Small workshops, repair shops and training centres turn short runs of bar, discs and rings on light centre lathes. They change diameters many times a day and cannot clock every piece true. They need a three-jaw self-centring lathe chuck, worked by hand with a square key, that centres and grips in one action.

The grip must hold after the key is taken out, with no other locking action. The user should never have to turn the spindle more than a quarter turn to bring a key position uppermost. Chips and coolant fly around the chuck all day. It must be possible to grease it without dismantling it, and a fitter must be able to open it for cleaning with ordinary tools. The lathe has its own guard.

| Need | Target or limit |
| --- | --- |
| Body diameter, to suit the lathe's back plate | 125 mm |
| Mounting, DIN 6350 form A | recess 95 H7, 4 mm deep; three M8 screws from behind on a 108 mm circle |
| Key | standard 9 mm square |
| Round and hexagonal bar, gripped outside | 4 to 45 mm |
| Discs, gripped outside | up to 110 mm |
| Rings, gripped inside | 40 to 100 mm |
| Bar passing through | 30 mm |
| Total grip, spindle at rest | at least 20 kN, with no more than 85 N·m on the key |
| Key turns from 4 to 45 mm bar | at most 15 |
| Run-out of a gripped test bar | at most 0.03 mm |
| Spindle speed | 4,500 rpm |
| Swing over the jaws on the largest bar | at most 170 mm |
| Mass with jaws fitted | at most 5.5 kg |
| Volume | 3,000 a year |
| Making cost | at most 150 euros |

# The design

**What the grip asks for**

1. *Load case.* 20 kN in total is 6.7 kN a jaw. I rate the chuck at 75 N·m on the key and size it for 8 kN a jaw. Bar is held about 10 mm ahead of the face and the largest discs about 16 mm, while the drive pushes about 19 mm behind it. Each jaw is therefore tipped by up to 8 kN x 35 mm = 280 N·m.

2. *Speed.* A jaw of 0.2 kg with its centre at 54 mm, the outermost case, pulls outward with 0.2 x 0.054 x 471² = 2.4 kN at 4,500 rpm. That comes off the outside grip, so the reserve above 6.7 kN is useful.

**Moving three jaws together and holding them**

3. *A spiral disc, driven through gears.* One flat spiral (the scroll) moves all three jaws equally. Turning it directly with a bar is cheaper, but at 20 kN and a friction of 0.12 the spiral alone resists with 0.12 x 20 kN x 36 mm = 86 N·m. That already exceeds the 85 N·m allowed. Bevel pinions of 10 teeth on a ring of 42 multiply the key's torque by 4.2.

4. *Pitch 7 mm.* A key turn moves the jaws 7 x 10/42 = 1.67 mm, so 4 to 45 mm takes 20.5/1.67 = 12.3 turns. A 5 mm pitch would take 17. A 10 mm pitch would leave at least one jaw on a single loaded tooth at the largest bar. The lead angle stays under 3 degrees, against a friction angle of 6.8 degrees at a friction of 0.12, so the spiral locks itself.

5. *Three pinions.* They sit midway between the jaw slots. A socket is never more than 60 degrees from the top; a single one could be 180 degrees away, and two would just reach the quarter turn with nothing to spare.

6. *Gear size.* The ring gear has to fit inside a wall that holds the body screws, which limits the scroll to 96.5 mm. Module 2.25 fills that. The pinion's addendum is lengthened by 0.3 module, because ten standard teeth at 22.5 degrees would be undercut. The tooth force is 75 N·m / 9.8 mm = 7.7 kN.

**A body that opens, yet runs true**

7. *Split at the pinions' axes.* A one-piece body loaded from behind would have to pass the scroll through the 95 mm recess. That means a smaller gear, and a separate cover as the recess floor. I split the body 39 mm behind the face instead. The scroll runs on a 52 mm bearing on the rear body, ground in the same holding as the recess. A 97 mm spigot centres the front body.

8. *Pinion bearings.* Each pinion has a 9 mm pilot in the rear body and a 17 mm journal in a hardened sleeve. The sleeve is 0.02 mm over its 26 mm seat, so the body screws clamp it. A half ring in the rear body holds it endwise, and the front body shuts the ring in.

9. *Length.* One millimetre of body weighs 89 g (11,310 mm² of steel), so the mass limit leaves about 7 mm to spare. I keep the stack tight: the pinion seats end 3.5 mm above the recess floor, and the body is 59.5 mm long.

10. *Chips and grease.* The front body's hub lines the 35 mm bore and reaches inside the scroll. The back is closed round the gears. A nipple in the face feeds the spiral. With that one alone, the gears and the scroll's bearing would get grease only when the chuck is open. A second nipple, sunk in the rim beside slot 2, therefore feeds the gears, and three flutes 0.8 mm deep lead its grease across the thrust collar and up the bearing. At 4,500 rpm this nipple pulls outward with only 0.0015 x 0.059 x 471² = 20 N, which its press fit holds.

**Jaws that do not tip**

11. *Ribs.* Ribs 3 mm wide on the slot walls run in grooves in the jaws. With the jaws set for the largest disc, about 32 mm of each is guided. The peak pressure on the 5.2 mm of total rib contact is 6 x 280,000 / (32² x 5.2) = about 315 MPa, so the guides are hardened.

12. *Two solid sets.* A solid jaw cannot be turned end for end, because its teeth are curved one way. Reversible top jaws would save the second set, but 10 mm of added joint height adds 80 N·m of tipping and another source of run-out. I supply stepped jaws for bars and rings, and reverse jaws for discs. Each jaw is 51 mm long, which keeps the swing down.

**Materials and making for 3,000 a year**

13. The cost aim decides the body material: forged C45, induction hardened only where it wears, instead of alloy steel case hardened all over. Scroll, pinions and jaws have small, heavily loaded teeth, so they are case-hardened 16MnCr5. The closest fits are ground to a measured mate, which is cheaper than holding every part to a few microns.

- Front body: forge, turn, mill slots and seats, drill and tap, induction harden, grind. The slots are open at both ends for the cutter.
- Rear body: forge, turn, mill, drill and tap, induction harden, grind recess, bearing, collar and spigot in one holding.
- Both bodies, screwed together: grind sleeve seats and pilot bores in line. The dowel keeps the pairing.
- Scroll: forge, turn, mill spiral and teeth, case harden, grind, finish the flanks, balance. A groove lets the gear teeth run out.
- Pinions: turn from bar, broach, cut teeth, case harden, grind.
- Sleeves, 100Cr6: turn from tube, harden, grind.
- Half rings, C45: blank from 2 mm strip, harden, tumble.
- Jaws: mill from bar, case harden, grind guides, finish tooth flanks.
- Emblem disc: cut from 0.5 mm aluminium sheet.
- Bought: six ISO 4762 M6 x 25 screws, one ISO 2338 5 x 16 dowel, two drive-in ball grease nipples.

**Order of assembly**

1. Press both nipples into the front body and bond the emblem.
2. Press the dowel into the rear body. Push in pinions and sleeves.
3. Lay a half ring in each sleeve's groove and roll it half a turn into the rear body. Push each sleeve in against its ring, which sets the pinion's end play to 0.2 mm.
4. Grease the scroll and lower it on to its bearing, in mesh.
5. Lower the front body on to spigot and dowel. Tighten the screws to 14 N·m with thread locker.
6. Wind in jaws 1, 2 and 3 with the key, in that order, each in the slot with matching dots.
7. Load each set of jaws on a ring and finish its steps and noses in place. Check run-out, grip and balance.

**Check against the brief**

- Body diameter: met, 125 mm.
- Mounting: met, 95 H7 x 4 mm and three M8 on 108 mm.
- Key: met, 9.2 mm sockets.
- Bar: met, 3 to 50 mm.
- Discs: met, up to 125 mm with the reverse jaws.
- Rings: met, 34 to 115 mm over two steps.
- Through bar: met, 35 mm bore.
- Grip: not met as drawn. I estimate 24 kN at 75 N·m, but the bevel gears carry only 51 N·m, which gives about 16 kN. To be tested once they are strong enough.
- Key turns: met, 12.3.
- Run-out: to be tested; I expect 0.02 to 0.03 mm, so there is little reserve.
- Speed: to be tested for balance. At full torque 5.6 kN a jaw would remain on outside grips; at the 51 N·m that the bevel gears carry as drawn, about 3 kN.
- Swing: met, 152 mm at a 50 mm grip.
- Mass: met, 4.85 kg.
- Grip held without the key: met by the lead angle.
- Key position: met, 60 degrees at most.
- Greasing without dismantling: met. The nipple in the face feeds the spiral; the one in the rim feeds the gears and the scroll's bearing. The guides are greased by brush, with the jaws wound out by the key.
- Opening with ordinary tools: met, by six socket screws in the back, reached with the chuck off the lathe.
- Chips and coolant: to be tested; there are no rubbing seals.
- Volume: the processes above are chosen for 3,000 a year.
- Cost: not costed, so the 150 euros are not shown; forgings, hardening and grinding have to be priced before release. Forged C45, local hardening, matched grinding and stamped half rings serve it.

**Trade-offs and weak spots**

- The bevel flanks are the limit. I estimate up to 2,900 MPa of contact stress against about 2,400 allowed, so they fail at full torque. They carry only 75 x (2,400/2,900)² = 51 N·m, which gives about 16 kN of grip, short of the 20 kN asked. The body has no room for a larger gear. A pinion with more teeth, in a longer body, must therefore be worked out; if that falls short, the buyer has to be asked for a larger diameter. Neither is settled.
- At a 50 mm grip two teeth carry each jaw. With root fillets of 0.5 mm they would peak near the yield of the case by my estimate. The fillets are therefore 0.8 mm, about the most that clears the spiral's crest. The peak falls roughly with the cube root of the radius, so it is (0.5/0.8)^(1/3) = 0.86 of that, or 14% lower. A thicker tooth would take its width from the spiral's ridge. Full torque there still has little reserve, and a tooth that breaks at speed can throw the work. A slightly coarser pitch with thicker teeth has to be worked out, and so has their fatigue under many grips a day.
- Nothing limits the key's torque: 75 N·m is a maximum that the user has to respect. Some will not, so before release the jaw teeth must pass an overload test at the hardest pull two hands can give a standard key. As drawn they would reach yield near 75/0.86 = 87 N·m, so they must be strengthened first.
- Jaws and bodies are matched, so neither set fits another chuck.

design.py (build123d, millimetres) builds the pieces and their assembly, and ends with product, the parts list, where each made piece names the folder of its shop programs. Its other words: bodies: what moves as one, the first standing still; joins: how the copies of a body hold; joints: a tree, each at 0 in the pose drawn; stops: copies that meet at the end of a range; couples: gears, screws, belts and cables; order: each copy with the way it comes from, and how far; show: about six seconds of the product at work; stands: false if it is held, hung or bolted down; mounted: what a wall, door or bench holds; comes_out: pulls right out; beside: lies by the product; part_of: the larger machine; yearly: how many are made in a year; spec: the ratings, loads, sizes and flows of such a product; turn: leaves its place by turning.

FILE: design.py
"""Three-jaw self-centring scroll chuck, 125 mm, with a split steel body and a plain back."""
from math import acos, atan2, cos, degrees, hypot, pi, radians, sin, tan

from build123d import *


# Bodies, scroll and jaws have z along the spindle and the chuck's face at z = 0; slot 1 lies along +x.
BODY_R, BORE_R = 62.5, 17.5
SEAM_Z, BACK_Z = -39, -59.5
RIM_CHAMFER, BORE_CHAMFER, EDGE = 1.2, 1, 0.4
FIT, GUIDE_PLAY = 0.01, 0.015  # scroll's bearing and spigot, jaw guides: each is ground to its measured mate
PLAY = 0.04  # of the pinions in their bearings
END_FLOAT, PINION_FLOAT = 0.06, 0.2  # whole end play of the scroll, and of a pinion with its sleeve pushed home
SLOT_ANGLES, PINION_ANGLES = (0, 120, 240), (180, 300, 60)
POCKET_R, POCKET_Z, SPIGOT_Z = 48.5, -17.6, -34  # room for the scroll; the rear body's spigot centres in it
FLOOR_R, RELIEF_Z = 44.5, -17.4  # the spiral's crest bears on the pocket's floor, out to a relief
HUB_R, HUB_Z, HUB_GAP = 21, -31, 0.5  # the hub lines the bore and keeps chips from the scroll's bearing
BEARING_R, BEARING_Z = 26, -24  # the scroll runs on the rear body, true to the mounting recess
COLLAR_R, COLLAR_Z = 32, -32  # thrust collar behind the scroll
FLUTE_R, FLUTE_D, FLUTE_SINK = 29.2, 8, 1  # plunged by an end mill: grease crosses the collar and climbs the bearing
RECESS_R, RECESS_DEPTH = 47.5, 4  # DIN 6350 form A: recess 95 H7
MOUNT_R, MOUNT_THREAD = 54, 8  # DIN 6350 form A: 3 x M8 on 108
SCREW_D, SCREW_LENGTH, SCREW_R, SCREW_Z = 6, 25, 55, -52.5  # ISO 4762 M6 body screws
SCREW_PLACES = PolarLocations(SCREW_R, 6, 30).locations
SCREW_CLEAR, SCREW_CBORE, SCREW_CORE, TAP_DEPTH, CORE_DEPTH = 6.6, 11, 5, 14, 17
# The bodies are ground as a pair: the dowel lets them meet one way only, and the sleeves key them
DOWEL_AT, DOWEL_D, DOWEL_LENGTH, DOWEL_OUT, DOWEL_HOLE = Vector(SCREW_R, 0).rotate(Axis.Z, 15), 5, 16, 6, 5.1
NIPPLE_AT, NIPPLE_D, NIPPLE_LENGTH, NIPPLE_SINK = Vector(28.5, 0).rotate(Axis.Z, 60), 6, 7, 0.3
NIPPLE_SEAT, GREASE_D = NIPPLE_SINK + NIPPLE_LENGTH, 5  # the passage is too wide for the spiral's ridge to shut
RIM_NIPPLE_ANGLE, RIM_NIPPLE_Z = 105, SPIGOT_Z + GREASE_D / 2  # opens between the spigot and the bevel teeth
NIPPLE_PLACES = [Pos(NIPPLE_AT), Rot(0, 0, RIM_NIPPLE_ANGLE) * Location((BODY_R, 0, RIM_NIPPLE_Z), (0, 90, 0))]
EMBLEM_AT, EMBLEM_D, EMBLEM_T, EMBLEM_SEAT, EMBLEM_DEPTH = Vector(-49, 0), 20, 0.5, 20.6, 0.8

# Jaw guides
SLOT_W, SLOT_Z = 20, -21
RIB_Z, RIB_H, RIB_GAP, WEB_W = -9, 8, 14, 13
DOTS, DOT_D = (58, 55, 52), 2  # one, two or three dots match each jaw to its slot

# Jaws, set to grip 23 mm
NOSE_R, NOSE_W, JAW_LENGTH, JAW_TOP, JAW_CHAMFER = 11.5, 4, 51, 20, 0.6
JAW_END, JAW_HALF = NOSE_R + JAW_LENGTH, (SLOT_W - GUIDE_PLAY) / 2
STEPS = ((25, 11.5), (45, 2.5))  # radius of each gripping step, height of the land at its foot
VEE_AT, VEE_DEPTH, LAND_END, LAND_RISE, LAND_CHAMFER = 2.4, 1, 13.5, 0.5, 0.8
VEE_HALF = VEE_DEPTH / tan(radians(30))
SERRATION_W, NOSE_SERRATION, STEP_SERRATION = 1, 0.6, 0.3
NOSE_GROOVES, STEP_GROOVES = [16 - 3.5 * i for i in range(9)], (2, 5)
GRIP_TRAVEL = 13.5  # to the largest grip, 50 mm
FREE_TRAVEL = 22  # all three jaws are driven this far; then 3, 2 and 1 run off the spiral, a third of a pitch apart
# The second set of jaws grips 36 to 83 and 78 to 125 mm; its hollow steps are struck for the largest work
REVERSE_STEPS = ((62.5, 11.5), (41.5, 2.5))
SHUT_TRAVEL = NOSE_W / 2 * tan(radians(30)) - NOSE_R  # until the bevels meet, under 3 mm

# Spiral and jaw teeth
SCROLL_R, PITCH, RIDGE_W, SPIRAL_START, SPIRAL_END, SPIRAL_Z = 48.25, 7, 3.5, 26, 1020, -20.7
CREST_Z, THRUST_Z, ROOT_FILLET, CREST_CHAMFER = POCKET_Z - END_FLOAT / 2, COLLAR_Z + END_FLOAT / 2, 0.5, 0.2
LIP_R, LIP_Z = HUB_R + HUB_GAP, BEARING_Z + HUB_GAP  # the lip covers the bearing
BOSS_R, RUNOUT_Z = 30.5, -28  # round the boss, a groove lets the bevel teeth run out
JAW_TEETH, TOOTH_W, TOOTH_ROOT_Z, TOOTH_TIP_Z = 6, 3.3, -17, -20
TOOTH_FILLET = 0.8  # at the jaw teeth's roots; the chamfer on the spiral's crest clears it
CLOSING_R, OPENING_R = 24, 50  # flanks: rounder than the innermost turn, flatter than the outermost
TOOTH_PEAK = PITCH / (2 * pi)  # the spiral touches this far beside the jaw's centre line

# Straight bevel gears with a long-addendum pinion
MODULE, PINION_TEETH, RING_TEETH, PRESSURE_ANGLE = 2.25, 10, 42, radians(22.5)
ADDENDUM, DEDENDUM, SHIFT, BACKLASH = 0.9, 1.15, 0.3, 0.2
TOE_R = 34  # inner end of the teeth

# Pinion, sleeve and half ring; places along them count from the spindle's axis
PINION_END, SOCKET_W, SOCKET_DEPTH = 60.5, 9.2, 11  # a 9 mm square chuck key slips in
SOCKET_DRILL, SOCKET_DRILL_DEPTH, SOCKET_MOUTH = 9.5, 13.5, 11  # chip room under the square
PILOT_D, PILOT_END, NECK_D, SHOULDER_AT, HEEL_AT, JOURNAL_D = 9, 23, 12, 31, 48.4, 17
LOCK_AT, LOCK_T, LOCK_BORE, LOCK_D, LOCK_PLAY, LOCK_GAP = 52, 2, 23, 30, 0.2, 0.25  # play endwise, gap all round
SLEEVE_D, SLEEVE_AT, SLEEVE_CHAMFER, MOUTH_D = 26, HEEL_AT + PINION_FLOAT / 2 + LOCK_PLAY, 1.5, 30
NIP = 0.02  # the sleeves are this much over their seats, so that the body screws clamp them

ON_BASE = (Align.CENTER, Align.CENTER, Align.MIN)
PINION_PLACES = [Rot(0, 0, a) * Location((0, 0, SEAM_Z), (0, 90, 0)) for a in PINION_ANGLES]


class Bevel:
    """One gear of the pair: axis z, cone apex at the origin, involute flanks on the back cone."""

    def __init__(self, teeth, mate, shift):
        self.cone, self.length = atan2(teeth, mate), MODULE * hypot(teeth, mate) / 2
        self.pitch = self.length * tan(self.cone)
        self.tip = self.pitch + (ADDENDUM + shift) * MODULE
        self.root = self.pitch - (DEDENDUM - shift) * MODULE
        self.gap = MODULE * (pi / 2 - 2 * shift * tan(PRESSURE_ANGLE)) + BACKLASH / 2
        self.back = Plane(Location((0, 0, self.length / cos(self.cone)), (0, degrees(self.cone), 0)))
        self.tip_slope = tan(self.cone + atan2(self.tip - self.pitch, self.length))

    def flank(self, r):
        roll = acos(min(1, self.pitch * cos(PRESSURE_ANGLE) / r))
        half = self.gap / 2 / self.pitch + tan(roll) - roll - tan(PRESSURE_ANGLE) + PRESSURE_ANGLE
        return r * cos(half), r * sin(half)

    def section(self):
        foot = self.root + 0.35 * MODULE
        with BuildSketch() as gap:
            with BuildLine():
                flank = Spline([self.flank(foot + (self.tip - foot) * i / 5) for i in range(7)])
                Polyline(flank @ 1, (self.tip + MODULE, (flank @ 1).Y), (self.tip + MODULE, 0))
                mirror(about=Plane.XZ)
                ThreePointArc(flank @ 0, (self.root, 0), ((flank @ 0).X, -(flank @ 0).Y))
            make_face()
        return gap.face()

    def tooth_gap(self):
        heel = self.back * self.section()
        with BuildPart() as gap:
            loft([scale(heel, by, about=(0, 0, 0), mode=Mode.PRIVATE) for by in (0.7, 1.05)], ruled=True)
        return gap.part


PINION, RING = Bevel(PINION_TEETH, RING_TEETH, SHIFT), Bevel(RING_TEETH, PINION_TEETH, -SHIFT)


def spiral(angle, beside=0):
    """A point of the ridge's centre line: tangent arcs of 60 degrees about the corners of a hexagon."""
    arc = angle // 60
    centre = Vector(PITCH / 6, 0).rotate(Axis.Z, 60 * arc + 120)
    return centre + Vector(spiral_radius(arc) + beside, 0).rotate(Axis.Z, angle)


def spiral_radius(arc):
    return SPIRAL_START + PITCH * (arc + 0.5) / 6


def spiral_ridge(half=RIDGE_W / 2):
    with BuildSketch() as ridge:
        with BuildLine():
            for flank in (-half, half):
                for a in range(0, SPIRAL_END, 60):
                    ThreePointArc(spiral(a, flank), spiral(a + 30, flank), spiral(a + 60, flank))
            SagittaArc(spiral(0, half), spiral(0, -half), half)
            SagittaArc(spiral(SPIRAL_END, -half), spiral(SPIRAL_END, half), half)
        make_face()
    return ridge.face()


def tooth_places(number):
    """Each jaw's teeth stand a third of a pitch further out than those of the jaw before."""
    return [SPIRAL_START + PITCH * (i - 1.5 + (number - 1) / 3) for i in range(JAW_TEETH)]


def crescent(x):
    """A jaw tooth's outline, running out beyond the jaw's sides."""
    with BuildSketch() as tooth:
        with Locations((x + TOOTH_W / 2 - CLOSING_R, TOOTH_PEAK)):
            Circle(CLOSING_R)
        with Locations((x - TOOTH_W / 2 - OPENING_R, TOOTH_PEAK)):
            Circle(OPENING_R, mode=Mode.SUBTRACT)
        Rectangle(2 * JAW_END, SLOT_W + 2, mode=Mode.INTERSECT)
    return tooth.face()


def turned(*outline):
    """A solid of revolution about z, from (radius, z) corners."""
    with BuildPart() as solid:
        with BuildSketch(Plane.XZ):
            Polygon(*outline, align=None)
        revolve(axis=Axis.Z)
    return solid.part


def sleeve_seat(floor):
    """Bore with a 60 degree mouth; half of it lies in each body."""
    sink = (MOUTH_D - SLEEVE_D) / 2 / tan(radians(30))
    return turned((0, floor), (SLEEVE_D / 2, floor), (SLEEVE_D / 2, BODY_R - sink), (MOUTH_D / 2, BODY_R), (0, BODY_R + 1))


def dot():
    return turned((0, 0), (DOT_D / 2, 0), (0, -DOT_D / 2))


def make_front_body():
    with BuildPart() as body:
        add(turned((BORE_R + BORE_CHAMFER, 0), (BORE_R, -BORE_CHAMFER), (BORE_R, HUB_Z + BORE_CHAMFER),
                   (BORE_R + BORE_CHAMFER, HUB_Z), (HUB_R - EDGE, HUB_Z), (HUB_R, HUB_Z + EDGE), (HUB_R, POCKET_Z),
                   (FLOOR_R, POCKET_Z), (POCKET_R, RELIEF_Z), (POCKET_R, SEAM_Z + EDGE),
                   (POCKET_R + EDGE, SEAM_Z), (BODY_R - EDGE, SEAM_Z), (BODY_R, SEAM_Z + EDGE),
                   (BODY_R, -RIM_CHAMFER), (BODY_R - RIM_CHAMFER, 0)))
        # Jaw slots, with a guide rib on each wall
        with BuildSketch(*[Plane.YZ.rotated((0, 0, a)) for a in SLOT_ANGLES]):
            Rectangle(SLOT_W, -2 * SLOT_Z)
            with Locations((0, RIB_Z)):
                Rectangle(SLOT_W, RIB_H - GUIDE_PLAY, mode=Mode.SUBTRACT)
                Rectangle(RIB_GAP, RIB_H)
        extrude(amount=BODY_R + 1, mode=Mode.SUBTRACT)
        for number, a in enumerate(SLOT_ANGLES, 1):
            with Locations(Rot(0, 0, a)), Locations(*[(x, 0, SLOT_Z) for x in DOTS[:number]]):
                add(dot(), mode=Mode.SUBTRACT)
        with Locations(*PINION_PLACES):
            add(sleeve_seat(TOE_R), mode=Mode.SUBTRACT)
        with Locations(DOWEL_AT + (0, 0, SEAM_Z)):
            Cylinder(DOWEL_HOLE / 2, DOWEL_OUT + 2, align=ON_BASE, mode=Mode.SUBTRACT)
        with Locations((0, 0, SEAM_Z)), Locations(*SCREW_PLACES):
            Cylinder(SCREW_D / 2, TAP_DEPTH, align=ON_BASE, mode=Mode.SUBTRACT)
            Cylinder(SCREW_CORE / 2, CORE_DEPTH, align=ON_BASE, mode=Mode.SUBTRACT)
        with Locations(*NIPPLE_PLACES):
            CounterSinkHole(NIPPLE_D / 2, NIPPLE_D / 2 + EDGE, NIPPLE_SEAT, 90)
            Hole(GREASE_D / 2, -SLOT_Z)
        with Locations(EMBLEM_AT):
            Hole(EMBLEM_SEAT / 2, EMBLEM_DEPTH)
    return body.part


def rear_steps(stock=0):
    """The scroll's bearing, the thrust collar and the spigot, down to the seam, with grinding stock."""
    bearing, spigot, edge = BEARING_R - FIT / 2 + stock, POCKET_R - FIT / 2 + stock, EDGE + stock
    return [(bearing - edge, BEARING_Z), (bearing, BEARING_Z - edge), (bearing, COLLAR_Z + stock),
            (COLLAR_R - edge, COLLAR_Z + stock), (COLLAR_R, COLLAR_Z - EDGE), (COLLAR_R, SPIGOT_Z),
            (spigot - edge, SPIGOT_Z), (spigot, SPIGOT_Z - edge), (spigot, SEAM_Z + stock)]


def make_rear_body():
    hub_floor, recess_floor = HUB_Z - HUB_GAP, BACK_Z + RECESS_DEPTH
    with BuildPart() as body:
        add(turned((BORE_R + EDGE, hub_floor), (BORE_R, hub_floor - EDGE), (BORE_R, recess_floor + EDGE),
                   (BORE_R + EDGE, recess_floor), (RECESS_R, recess_floor), (RECESS_R, BACK_Z + EDGE),
                   (RECESS_R + EDGE, BACK_Z), (BODY_R - RIM_CHAMFER, BACK_Z), (BODY_R, BACK_Z + RIM_CHAMFER),
                   (BODY_R, SEAM_Z - EDGE), (BODY_R - EDGE, SEAM_Z), *rear_steps()[::-1],
                   (LIP_R + EDGE, BEARING_Z), (LIP_R, BEARING_Z - EDGE), (LIP_R, hub_floor)))
        # Sleeve seats with grooves for the half rings, and in line with them the pilots' bearings
        with Locations(*PINION_PLACES):
            add(sleeve_seat(SHOULDER_AT), mode=Mode.SUBTRACT)
            with Locations((0, 0, LOCK_AT + LOCK_T / 2)):
                Cylinder(LOCK_D / 2 + LOCK_GAP, LOCK_T + LOCK_PLAY, mode=Mode.SUBTRACT)
            with Locations((0, 0, SHOULDER_AT)):
                CounterSinkHole(PILOT_D / 2, PILOT_D / 2 + EDGE, SHOULDER_AT - PILOT_END + 2, 90)
        with Locations(Location((0, 0, BACK_Z), (180, 0, 0))), Locations(*SCREW_PLACES):
            CounterBoreHole(SCREW_CLEAR / 2, SCREW_CBORE / 2, SCREW_Z - BACK_Z)
        with PolarLocations(MOUNT_R, 3):  # tapped for the back plate's screws
            Hole(MOUNT_THREAD / 2)
        with Locations(DOWEL_AT):
            Hole(DOWEL_D / 2)
        with Locations((0, 0, COLLAR_Z - FLUTE_SINK)), PolarLocations(FLUTE_R, 3):  # grease flutes
            Cylinder(FLUTE_D / 2, BEARING_Z - COLLAR_Z + 2 * FLUTE_SINK, align=ON_BASE, mode=Mode.SUBTRACT)
    return body.part


def make_scroll():
    with BuildPart() as scroll:
        add(turned((LIP_R + EDGE, SPIRAL_Z), (LIP_R, SPIRAL_Z - EDGE), (LIP_R, LIP_Z), (BEARING_R, LIP_Z),
                   (BEARING_R, THRUST_Z + EDGE), (BEARING_R + EDGE, THRUST_Z), (BOSS_R, THRUST_Z), (BOSS_R, RUNOUT_Z),
                   (TOE_R, RUNOUT_Z), (TOE_R, SEAM_Z + TOE_R / RING.tip_slope),
                   (SCROLL_R, SEAM_Z + SCROLL_R / RING.tip_slope), (SCROLL_R, SPIRAL_Z)))
        fillet(scroll.faces().filter_by(Plane.XY).sort_by(Axis.Z)[1].edges(), ROOT_FILLET)
        with Locations((0, 0, SEAM_Z)), PolarLocations(0, RING_TEETH):
            add(RING.tooth_gap(), mode=Mode.SUBTRACT)
        with BuildSketch(Plane.XY.offset(SPIRAL_Z)):
            add(spiral_ridge())
        extrude(amount=CREST_Z - SPIRAL_Z)
        fillet(scroll.edges(Select.LAST).group_by(Axis.Z)[0], ROOT_FILLET)
        chamfer(scroll.edges().group_by(Axis.Z)[-1], CREST_CHAMFER)
    return scroll.part


def jaw_plan(stock=0):
    """The jaw's outline with its 120 degree nose; stock is left on nose and sides for grinding."""
    slope, half = tan(radians(30)), JAW_HALF + stock
    side = [(NOSE_R - stock, NOSE_W / 2 - stock / slope), (NOSE_R + (half - NOSE_W / 2) * slope, half), (JAW_END + 1, half)]
    with BuildSketch() as plan:
        Polygon(*[(x, -y) for x, y in side], *side[::-1], align=None)
        Circle(JAW_END, mode=Mode.INTERSECT)
    return plan.face()


def stairs(reverse):
    """Where the steps' axis lies, the way they fall, the steps from the top down, and where their treads end."""
    if reverse:
        return -GRIP_TRAVEL, -1, REVERSE_STEPS, (REVERSE_STEPS[1][0], NOSE_R + GRIP_TRAVEL)
    return 0, 1, STEPS, (STEPS[1][0], JAW_END)


def make_jaw(number, reverse=False):
    axis, way, steps, ends = stairs(reverse)
    back, beyond = 2 * BODY_R if reverse else 0, ends[1] + way
    outline = [(back, TOOTH_ROOT_Z), (back, JAW_TOP), (steps[0][0], JAW_TOP)]
    for (r, z), end in zip(steps, ends):  # each step is serrated; each tread has a chip groove and a raised land for the work
        for up in STEP_GROOVES[::-1]:
            floor, top = r - way * STEP_SERRATION, z + up + SERRATION_W
            outline += [(r, top), (floor, top), (floor, z + up), (r, z + up)]
        length = abs(end - r)
        tread = [(0, 0), (VEE_AT - VEE_HALF, 0), (VEE_AT, VEE_DEPTH), (VEE_AT + VEE_HALF, 0), (LAND_END, 0),
                 (LAND_END + LAND_RISE, LAND_RISE), (length - JAW_CHAMFER, LAND_RISE), (length, LAND_RISE + JAW_CHAMFER)]
        outline += [(r + way * out, z - down) for out, down in tread]
    with BuildPart() as jaw:
        with Locations((axis, 0)):
            add(turned(*outline[:-1], (beyond, outline[-1][1] - 1), (beyond, TOOTH_ROOT_Z)))
        for x in tooth_places(number):
            with BuildSketch(Plane.XY.offset(TOOTH_TIP_Z)):
                add(crescent(x))
            extrude(amount=TOOTH_ROOT_Z - TOOTH_TIP_Z)
            fillet(jaw.edges(Select.LAST).group_by(Axis.Z)[-1], TOOTH_FILLET)
        extrude(jaw_plan(), JAW_TOP + 1, both=True, mode=Mode.INTERSECT)
        chamfer(jaw.faces().sort_by(Axis.Z)[-1].edges(), JAW_CHAMFER)
        with BuildSketch(Plane.YZ), Locations((0, RIB_Z)), GridLocations(WEB_W + SLOT_W, 0, 2, 1):  # guide grooves
            RectangleRounded(SLOT_W, RIB_H, ROOT_FILLET)
        extrude(amount=JAW_END + 1, mode=Mode.SUBTRACT)
        with Locations(*[Location((x, side * WEB_W / 2, RIB_Z), (-90 * side, 0, 0)) for x in DOTS[:number] for side in (1, -1)]):
            add(dot(), mode=Mode.SUBTRACT)
        with Locations((0, 0, RIB_Z)), GridLocations(0, 2 * JAW_HALF, 1, 2):  # relief for the ribs' roots
            Box(2 * JAW_END, 2 * EDGE, RIB_H + 2 * EDGE, mode=Mode.SUBTRACT)
        with Locations(*[(NOSE_R, 0, z) for z in NOSE_GROOVES]):
            Box(2 * NOSE_SERRATION, SLOT_W, SERRATION_W, align=ON_BASE, mode=Mode.SUBTRACT)
        for r, z in steps:
            with BuildSketch(Plane.YZ.offset(axis + r - VEE_AT * reverse)), Locations((-JAW_HALF, z), (JAW_HALF, z)):
                RegularPolygon(LAND_CHAMFER, 4)
            extrude(amount=way * JAW_LENGTH, mode=Mode.SUBTRACT)
    return jaw.part


def pinion_outline(stock=0):
    """From the pilot to the socket end, with grinding stock on the two journals and the thrust face."""
    pilot, journal, edge = (PILOT_D - PLAY) / 2 + stock, (JOURNAL_D - PLAY) / 2 + stock, EDGE + stock
    crown = (SLEEVE_D - EDGE) / 2  # the teeth pass through the sleeve's seat
    shoulder, heel = SHOULDER_AT + PINION_FLOAT / 2, HEEL_AT + stock
    return [(0, PILOT_END), (pilot - edge, PILOT_END), (pilot, PILOT_END + edge), (pilot, shoulder),
            (NECK_D / 2, shoulder), (NECK_D / 2, TOE_R), (TOE_R * PINION.tip_slope, TOE_R),
            (crown, crown / PINION.tip_slope), (crown, heel), (journal, heel), (journal, PINION_END - edge),
            (journal - edge, PINION_END), (0, PINION_END)]


def make_pinion():
    with BuildPart() as pinion:
        add(turned(*pinion_outline()))
        with PolarLocations(0, PINION_TEETH, 90):
            add(PINION.tooth_gap(), mode=Mode.SUBTRACT)
        with Locations((0, 0, PINION_END)):
            CounterSinkHole(SOCKET_DRILL / 2, SOCKET_MOUTH / 2, SOCKET_DRILL_DEPTH, 90)
            Box(SOCKET_W, SOCKET_W, 2 * SOCKET_DEPTH, mode=Mode.SUBTRACT)
    return pinion.part


def make_sleeve():
    with BuildPart() as sleeve:
        Cylinder((SLEEVE_D + NIP) / 2, PINION_END - SLEEVE_AT, align=ON_BASE)
        Hole(JOURNAL_D / 2)
        inner_end, outer_end = sleeve.edges().filter_by(GeomType.CIRCLE).group_by(Axis.Z)
        bore, rim = outer_end.sort_by(SortBy.RADIUS)
        chamfer(rim, SLEEVE_CHAMFER)
        chamfer([bore, *inner_end], EDGE)
        with BuildSketch(Plane.XY.offset(LOCK_AT - SLEEVE_AT - LOCK_PLAY / 2)):  # groove for the half ring
            Circle(SLEEVE_D)
            Circle(LOCK_BORE / 2 - LOCK_GAP, mode=Mode.SUBTRACT)
        extrude(amount=LOCK_T + LOCK_PLAY, mode=Mode.SUBTRACT)
    return sleeve.part


def make_half_ring():
    with BuildPart() as ring:
        Cylinder(LOCK_D / 2, LOCK_T, align=ON_BASE)
        Hole(LOCK_BORE / 2)
        split(bisect_by=Plane.YZ.offset(LOCK_GAP))
        fillet(ring.edges().filter_by(Axis.Z), LOCK_T / 2)
    return ring.part


def make_emblem():
    with BuildPart() as disc:
        Cylinder(EMBLEM_D / 2, EMBLEM_T, align=ON_BASE)
    return disc.part


def make_screw():  # ISO 4762 M6, class 12.9, tightened to 14 N m with thread locker
    with BuildPart() as screw:
        add(turned((0, -SCREW_LENGTH), (SCREW_D / 2, -SCREW_LENGTH), (SCREW_D / 2, 0), (5, 0), (5, SCREW_D), (0, SCREW_D)))
        with BuildSketch(Plane.XY.offset(SCREW_D)):
            RegularPolygon(2.5, 6, major_radius=False)
        extrude(amount=-3.3, mode=Mode.SUBTRACT)
    return screw.part


def make_dowel():  # ISO 2338 m6
    with BuildPart() as dowel:
        Cylinder(DOWEL_D / 2, DOWEL_LENGTH, align=ON_BASE)
        chamfer(dowel.edges().filter_by(GeomType.CIRCLE), 0.5)
    return dowel.part


def make_nipple():
    r = (NIPPLE_D + 0.07) / 2
    with BuildPart() as nipple:
        add(turned((0, -NIPPLE_LENGTH), (r - EDGE, -NIPPLE_LENGTH), (r, 1 - NIPPLE_LENGTH), (r, -EDGE), (r - EDGE, 0),
                   (1.6, 0), (0, -1.6)))
        with Locations((0, 0, -1.6)):
            Sphere(1.5)
    return nipple.part


if __name__ == "__main__":
    chuck = Location((0, 0, BODY_R), (90, 0, -90))
    pinion, sleeve, half_ring, screw, nipple = make_pinion(), make_sleeve(), make_half_ring(), make_screw(), make_nipple()
    spares = [Location((x, 80, -TOOTH_TIP_Z), (0, 0, 90)) for x in (10, 35, 60)]  # behind the chuck
    assembly = Compound(children=[
        chuck * make_front_body(),  # Front body-1
        chuck * make_rear_body(),  # Rear body-1
        chuck * make_scroll(),  # Scroll-1
        chuck * Rot(0, 0, SLOT_ANGLES[0]) * make_jaw(1),  # Jaw 1-1
        chuck * Rot(0, 0, SLOT_ANGLES[1]) * make_jaw(2),  # Jaw 2-1
        chuck * Rot(0, 0, SLOT_ANGLES[2]) * make_jaw(3),  # Jaw 3-1
        *[chuck * place * pinion for place in PINION_PLACES],  # Pinion
        *[chuck * place * Pos(0, 0, SLEEVE_AT) * sleeve for place in PINION_PLACES],  # Sleeve
        *[chuck * place * Pos(0, 0, LOCK_AT) * half_ring for place in PINION_PLACES],  # Half ring
        *[chuck * place * Location((0, 0, SCREW_Z), (180, 0, 0)) * screw for place in SCREW_PLACES],  # Body screw
        chuck * Pos(DOWEL_AT) * Pos(0, 0, SEAM_Z + DOWEL_OUT - DOWEL_LENGTH) * make_dowel(),  # Dowel-1
        *[chuck * place * Pos(0, 0, -NIPPLE_SINK) * nipple for place in NIPPLE_PLACES],  # Grease nipple
        chuck * Pos(EMBLEM_AT) * Pos(0, 0, -EMBLEM_DEPTH) * make_emblem(),  # Emblem disc-1
        spares[0] * make_jaw(1, reverse=True),  # Reverse jaw 1-1
        spares[1] * make_jaw(2, reverse=True),  # Reverse jaw 2-1
        spares[2] * make_jaw(3, reverse=True),  # Reverse jaw 3-1
    ])


def outward(angle):
    return [sin(radians(angle)), 0, -cos(radians(angle))]


RATIO, FEED = PINION_TEETH / RING_TEETH, PITCH / 360  # 1.67 mm of jaw travel a key turn; clockwise closes
TRAVEL = [SHUT_TRAVEL, FREE_TRAVEL]
KEY_TORQUE, JAW_FORCE = 75, 8000
THREE = (1, 2, 3)
SPARES = [f"Reverse jaw {n}-1" for n in THREE]

product = {
    "name": "Three-jaw scroll lathe chuck, 125 mm",
    "yearly": 3000,
    "pieces": {
        "Front body": {"folder": "front_body", "material": "steel C45", "finish": "ground steel"},
        "Rear body": {"folder": "rear_body", "material": "steel C45", "finish": "ground steel"},
        "Scroll": {"folder": "scroll", "material": "case-hardening steel 16MnCr5", "finish": "steel"},
        **{f"{name} {n}": {"folder": f"{folder}_{n}", "material": "case-hardening steel 16MnCr5", "finish": "ground steel"}
           for name, folder in (("Jaw", "jaw"), ("Reverse jaw", "reverse_jaw")) for n in THREE},
        "Pinion": {"folder": "pinion", "material": "case-hardening steel 16MnCr5", "finish": "steel"},
        "Sleeve": {"folder": "sleeve", "material": "bearing steel 100Cr6", "finish": "steel"},
        "Half ring": {"folder": "half_ring", "material": "steel C45", "finish": "steel"},
        "Emblem disc": {"folder": "emblem", "material": "aluminium 5052-H32", "finish": "aluminium"},
        "Body screw": {"bought": f"ISO4762 M{SCREW_D}x{SCREW_LENGTH}"},
        "Dowel": {"bought": f"ISO2338 {DOWEL_D}x{DOWEL_LENGTH}"},
        "Grease nipple": {"bought": "drive-in ball grease nipple DIN 3410 F 6", "material": "steel", "finish": "zinc steel", "grams": 1.5},
    },
    "bodies": {"body": ["Front body-1", "Rear body-1"], "scroll": ["Scroll-1"],
               **{f"pinion {n}": [f"Pinion-{n}"] for n in THREE}, **{f"jaw {n}": [f"Jaw {n}-1"] for n in THREE}},
    "joins": [["Grease nipple-1", "Front body-1", "press"], ["Grease nipple-2", "Front body-1", "press"],
              ["Emblem disc-1", "Front body-1", "glue"],
              ["Dowel-1", "Rear body-1", "press"]],
    "joints": [
        *[{"name": f"pinion {n}", "type": "hinge", "on": "body", "moves": f"pinion {n}", "at": [0, -SEAM_Z, BODY_R],
           "axis": outward(a), "range": [mm / FEED / RATIO for mm in TRAVEL]} for n, a in zip(THREE, PINION_ANGLES)],
        {"name": "scroll", "type": "hinge", "on": "body", "moves": "scroll", "at": [0, -SPIRAL_Z, BODY_R], "axis": [0, 1, 0]},
        *[{"name": f"jaw {n}", "type": "slide", "on": "body", "moves": f"jaw {n}", "at": [0, -RIB_Z, BODY_R],
           "axis": outward(a), "range": TRAVEL, "comes_out": True} for n, a in zip(THREE, SLOT_ANGLES)],
    ],
    "couples": [
        {"follows": "scroll", "drive": "pinion 1", "ratio": RATIO, "between": ["Scroll-1", "Pinion-1"]},
        *[{"follows": f"pinion {n}", "drive": "scroll", "ratio": 1 / RATIO, "between": [f"Pinion-{n}", "Scroll-1"]} for n in (2, 3)],
        *[{"follows": f"jaw {n}", "drive": "scroll", "ratio": FEED, "between": [f"Jaw {n}-1", "Scroll-1"]} for n in THREE],
    ],
    "stops": [{"joint": "pinion 1", "at": SHUT_TRAVEL / FEED / RATIO, "between": ["Jaw 1-1", "Jaw 2-1"]}],
    "order": [
        {"group": "front", "steps": [
            {"put": ["Front body-1"]},
            {"put": ["Grease nipple-1", "Emblem disc-1"], "from": [0, -1, 0], "travel": 15},
            {"put": ["Grease nipple-2"], "from": outward(RIM_NIPPLE_ANGLE), "travel": 15},
            *[{"put": [f"Jaw {n}-1"], "from": outward(a), "travel": 60} for n, a in zip(THREE, SLOT_ANGLES)]]},
        {"put": ["Rear body-1"]},
        {"put": ["Dowel-1"], "from": [0, -1, 0], "travel": 20},
        *[{"put": [f"{piece}-{n}"], "from": outward(a), "travel": 45}
          for n, a in zip(THREE, PINION_ANGLES) for piece in ("Pinion", "Sleeve")],
        # Each half ring is laid on its sleeve and rolled round into the rear body's groove, which the front body then shuts
        *[{"put": [f"Half ring-{n}"], "from": [0, -1, 0], "travel": 20,
           "turn": {"at": [0, -SEAM_Z, BODY_R], "axis": outward(a), "angle": 180}} for n, a in zip(THREE, PINION_ANGLES)],
        {"put": ["Scroll-1"], "from": [0, -1, 0], "travel": 30},
        {"put": ["@front"], "from": [0, -1, 0], "travel": 30},
        {"put": [f"Body screw-{n + 1}" for n in range(len(SCREW_PLACES))], "from": [0, 1, 0], "travel": 40},
        {"put": SPARES, "from": [0, 0, 1], "travel": 20},
    ],
    "show": [{"move": {"pinion 1": 2880}, "seconds": 2}, {"move": {"pinion 1": -2160}, "seconds": 3},
             {"move": {"pinion 1": 0}, "seconds": 1.5}],
    "stands": False, "mounted": ["Rear body-1"], "part_of": "lathe", "beside": SPARES,
    "spec": {
        "size": [2 * BODY_R, JAW_TOP - BACK_Z, 2 * BODY_R], "grams": 4850,
        "mates": [["Rear body-1", "plain chuck 125"]],
        # The noses grip 3 to 50 mm; both hands turn a standard 9 mm square key, a loose tool
        "work": [{"drive": "pinion 1", "by": "arm", "out": "jaw 1", "travel": 23.5, "newtons": JAW_FORCE, "rated": 1000 * KEY_TORQUE}],
        "loads": [{"joint": "pinion 1", "newton_metres": KEY_TORQUE},
                  *[{"on": f"Jaw {n}-1", "newtons": JAW_FORCE, "way": outward(a),
                     "at": Vector(outward(a)) * NOSE_R + (0, -JAW_TOP / 2, BODY_R)} for n, a in zip(THREE, SLOT_ANGLES)]],
    },
}
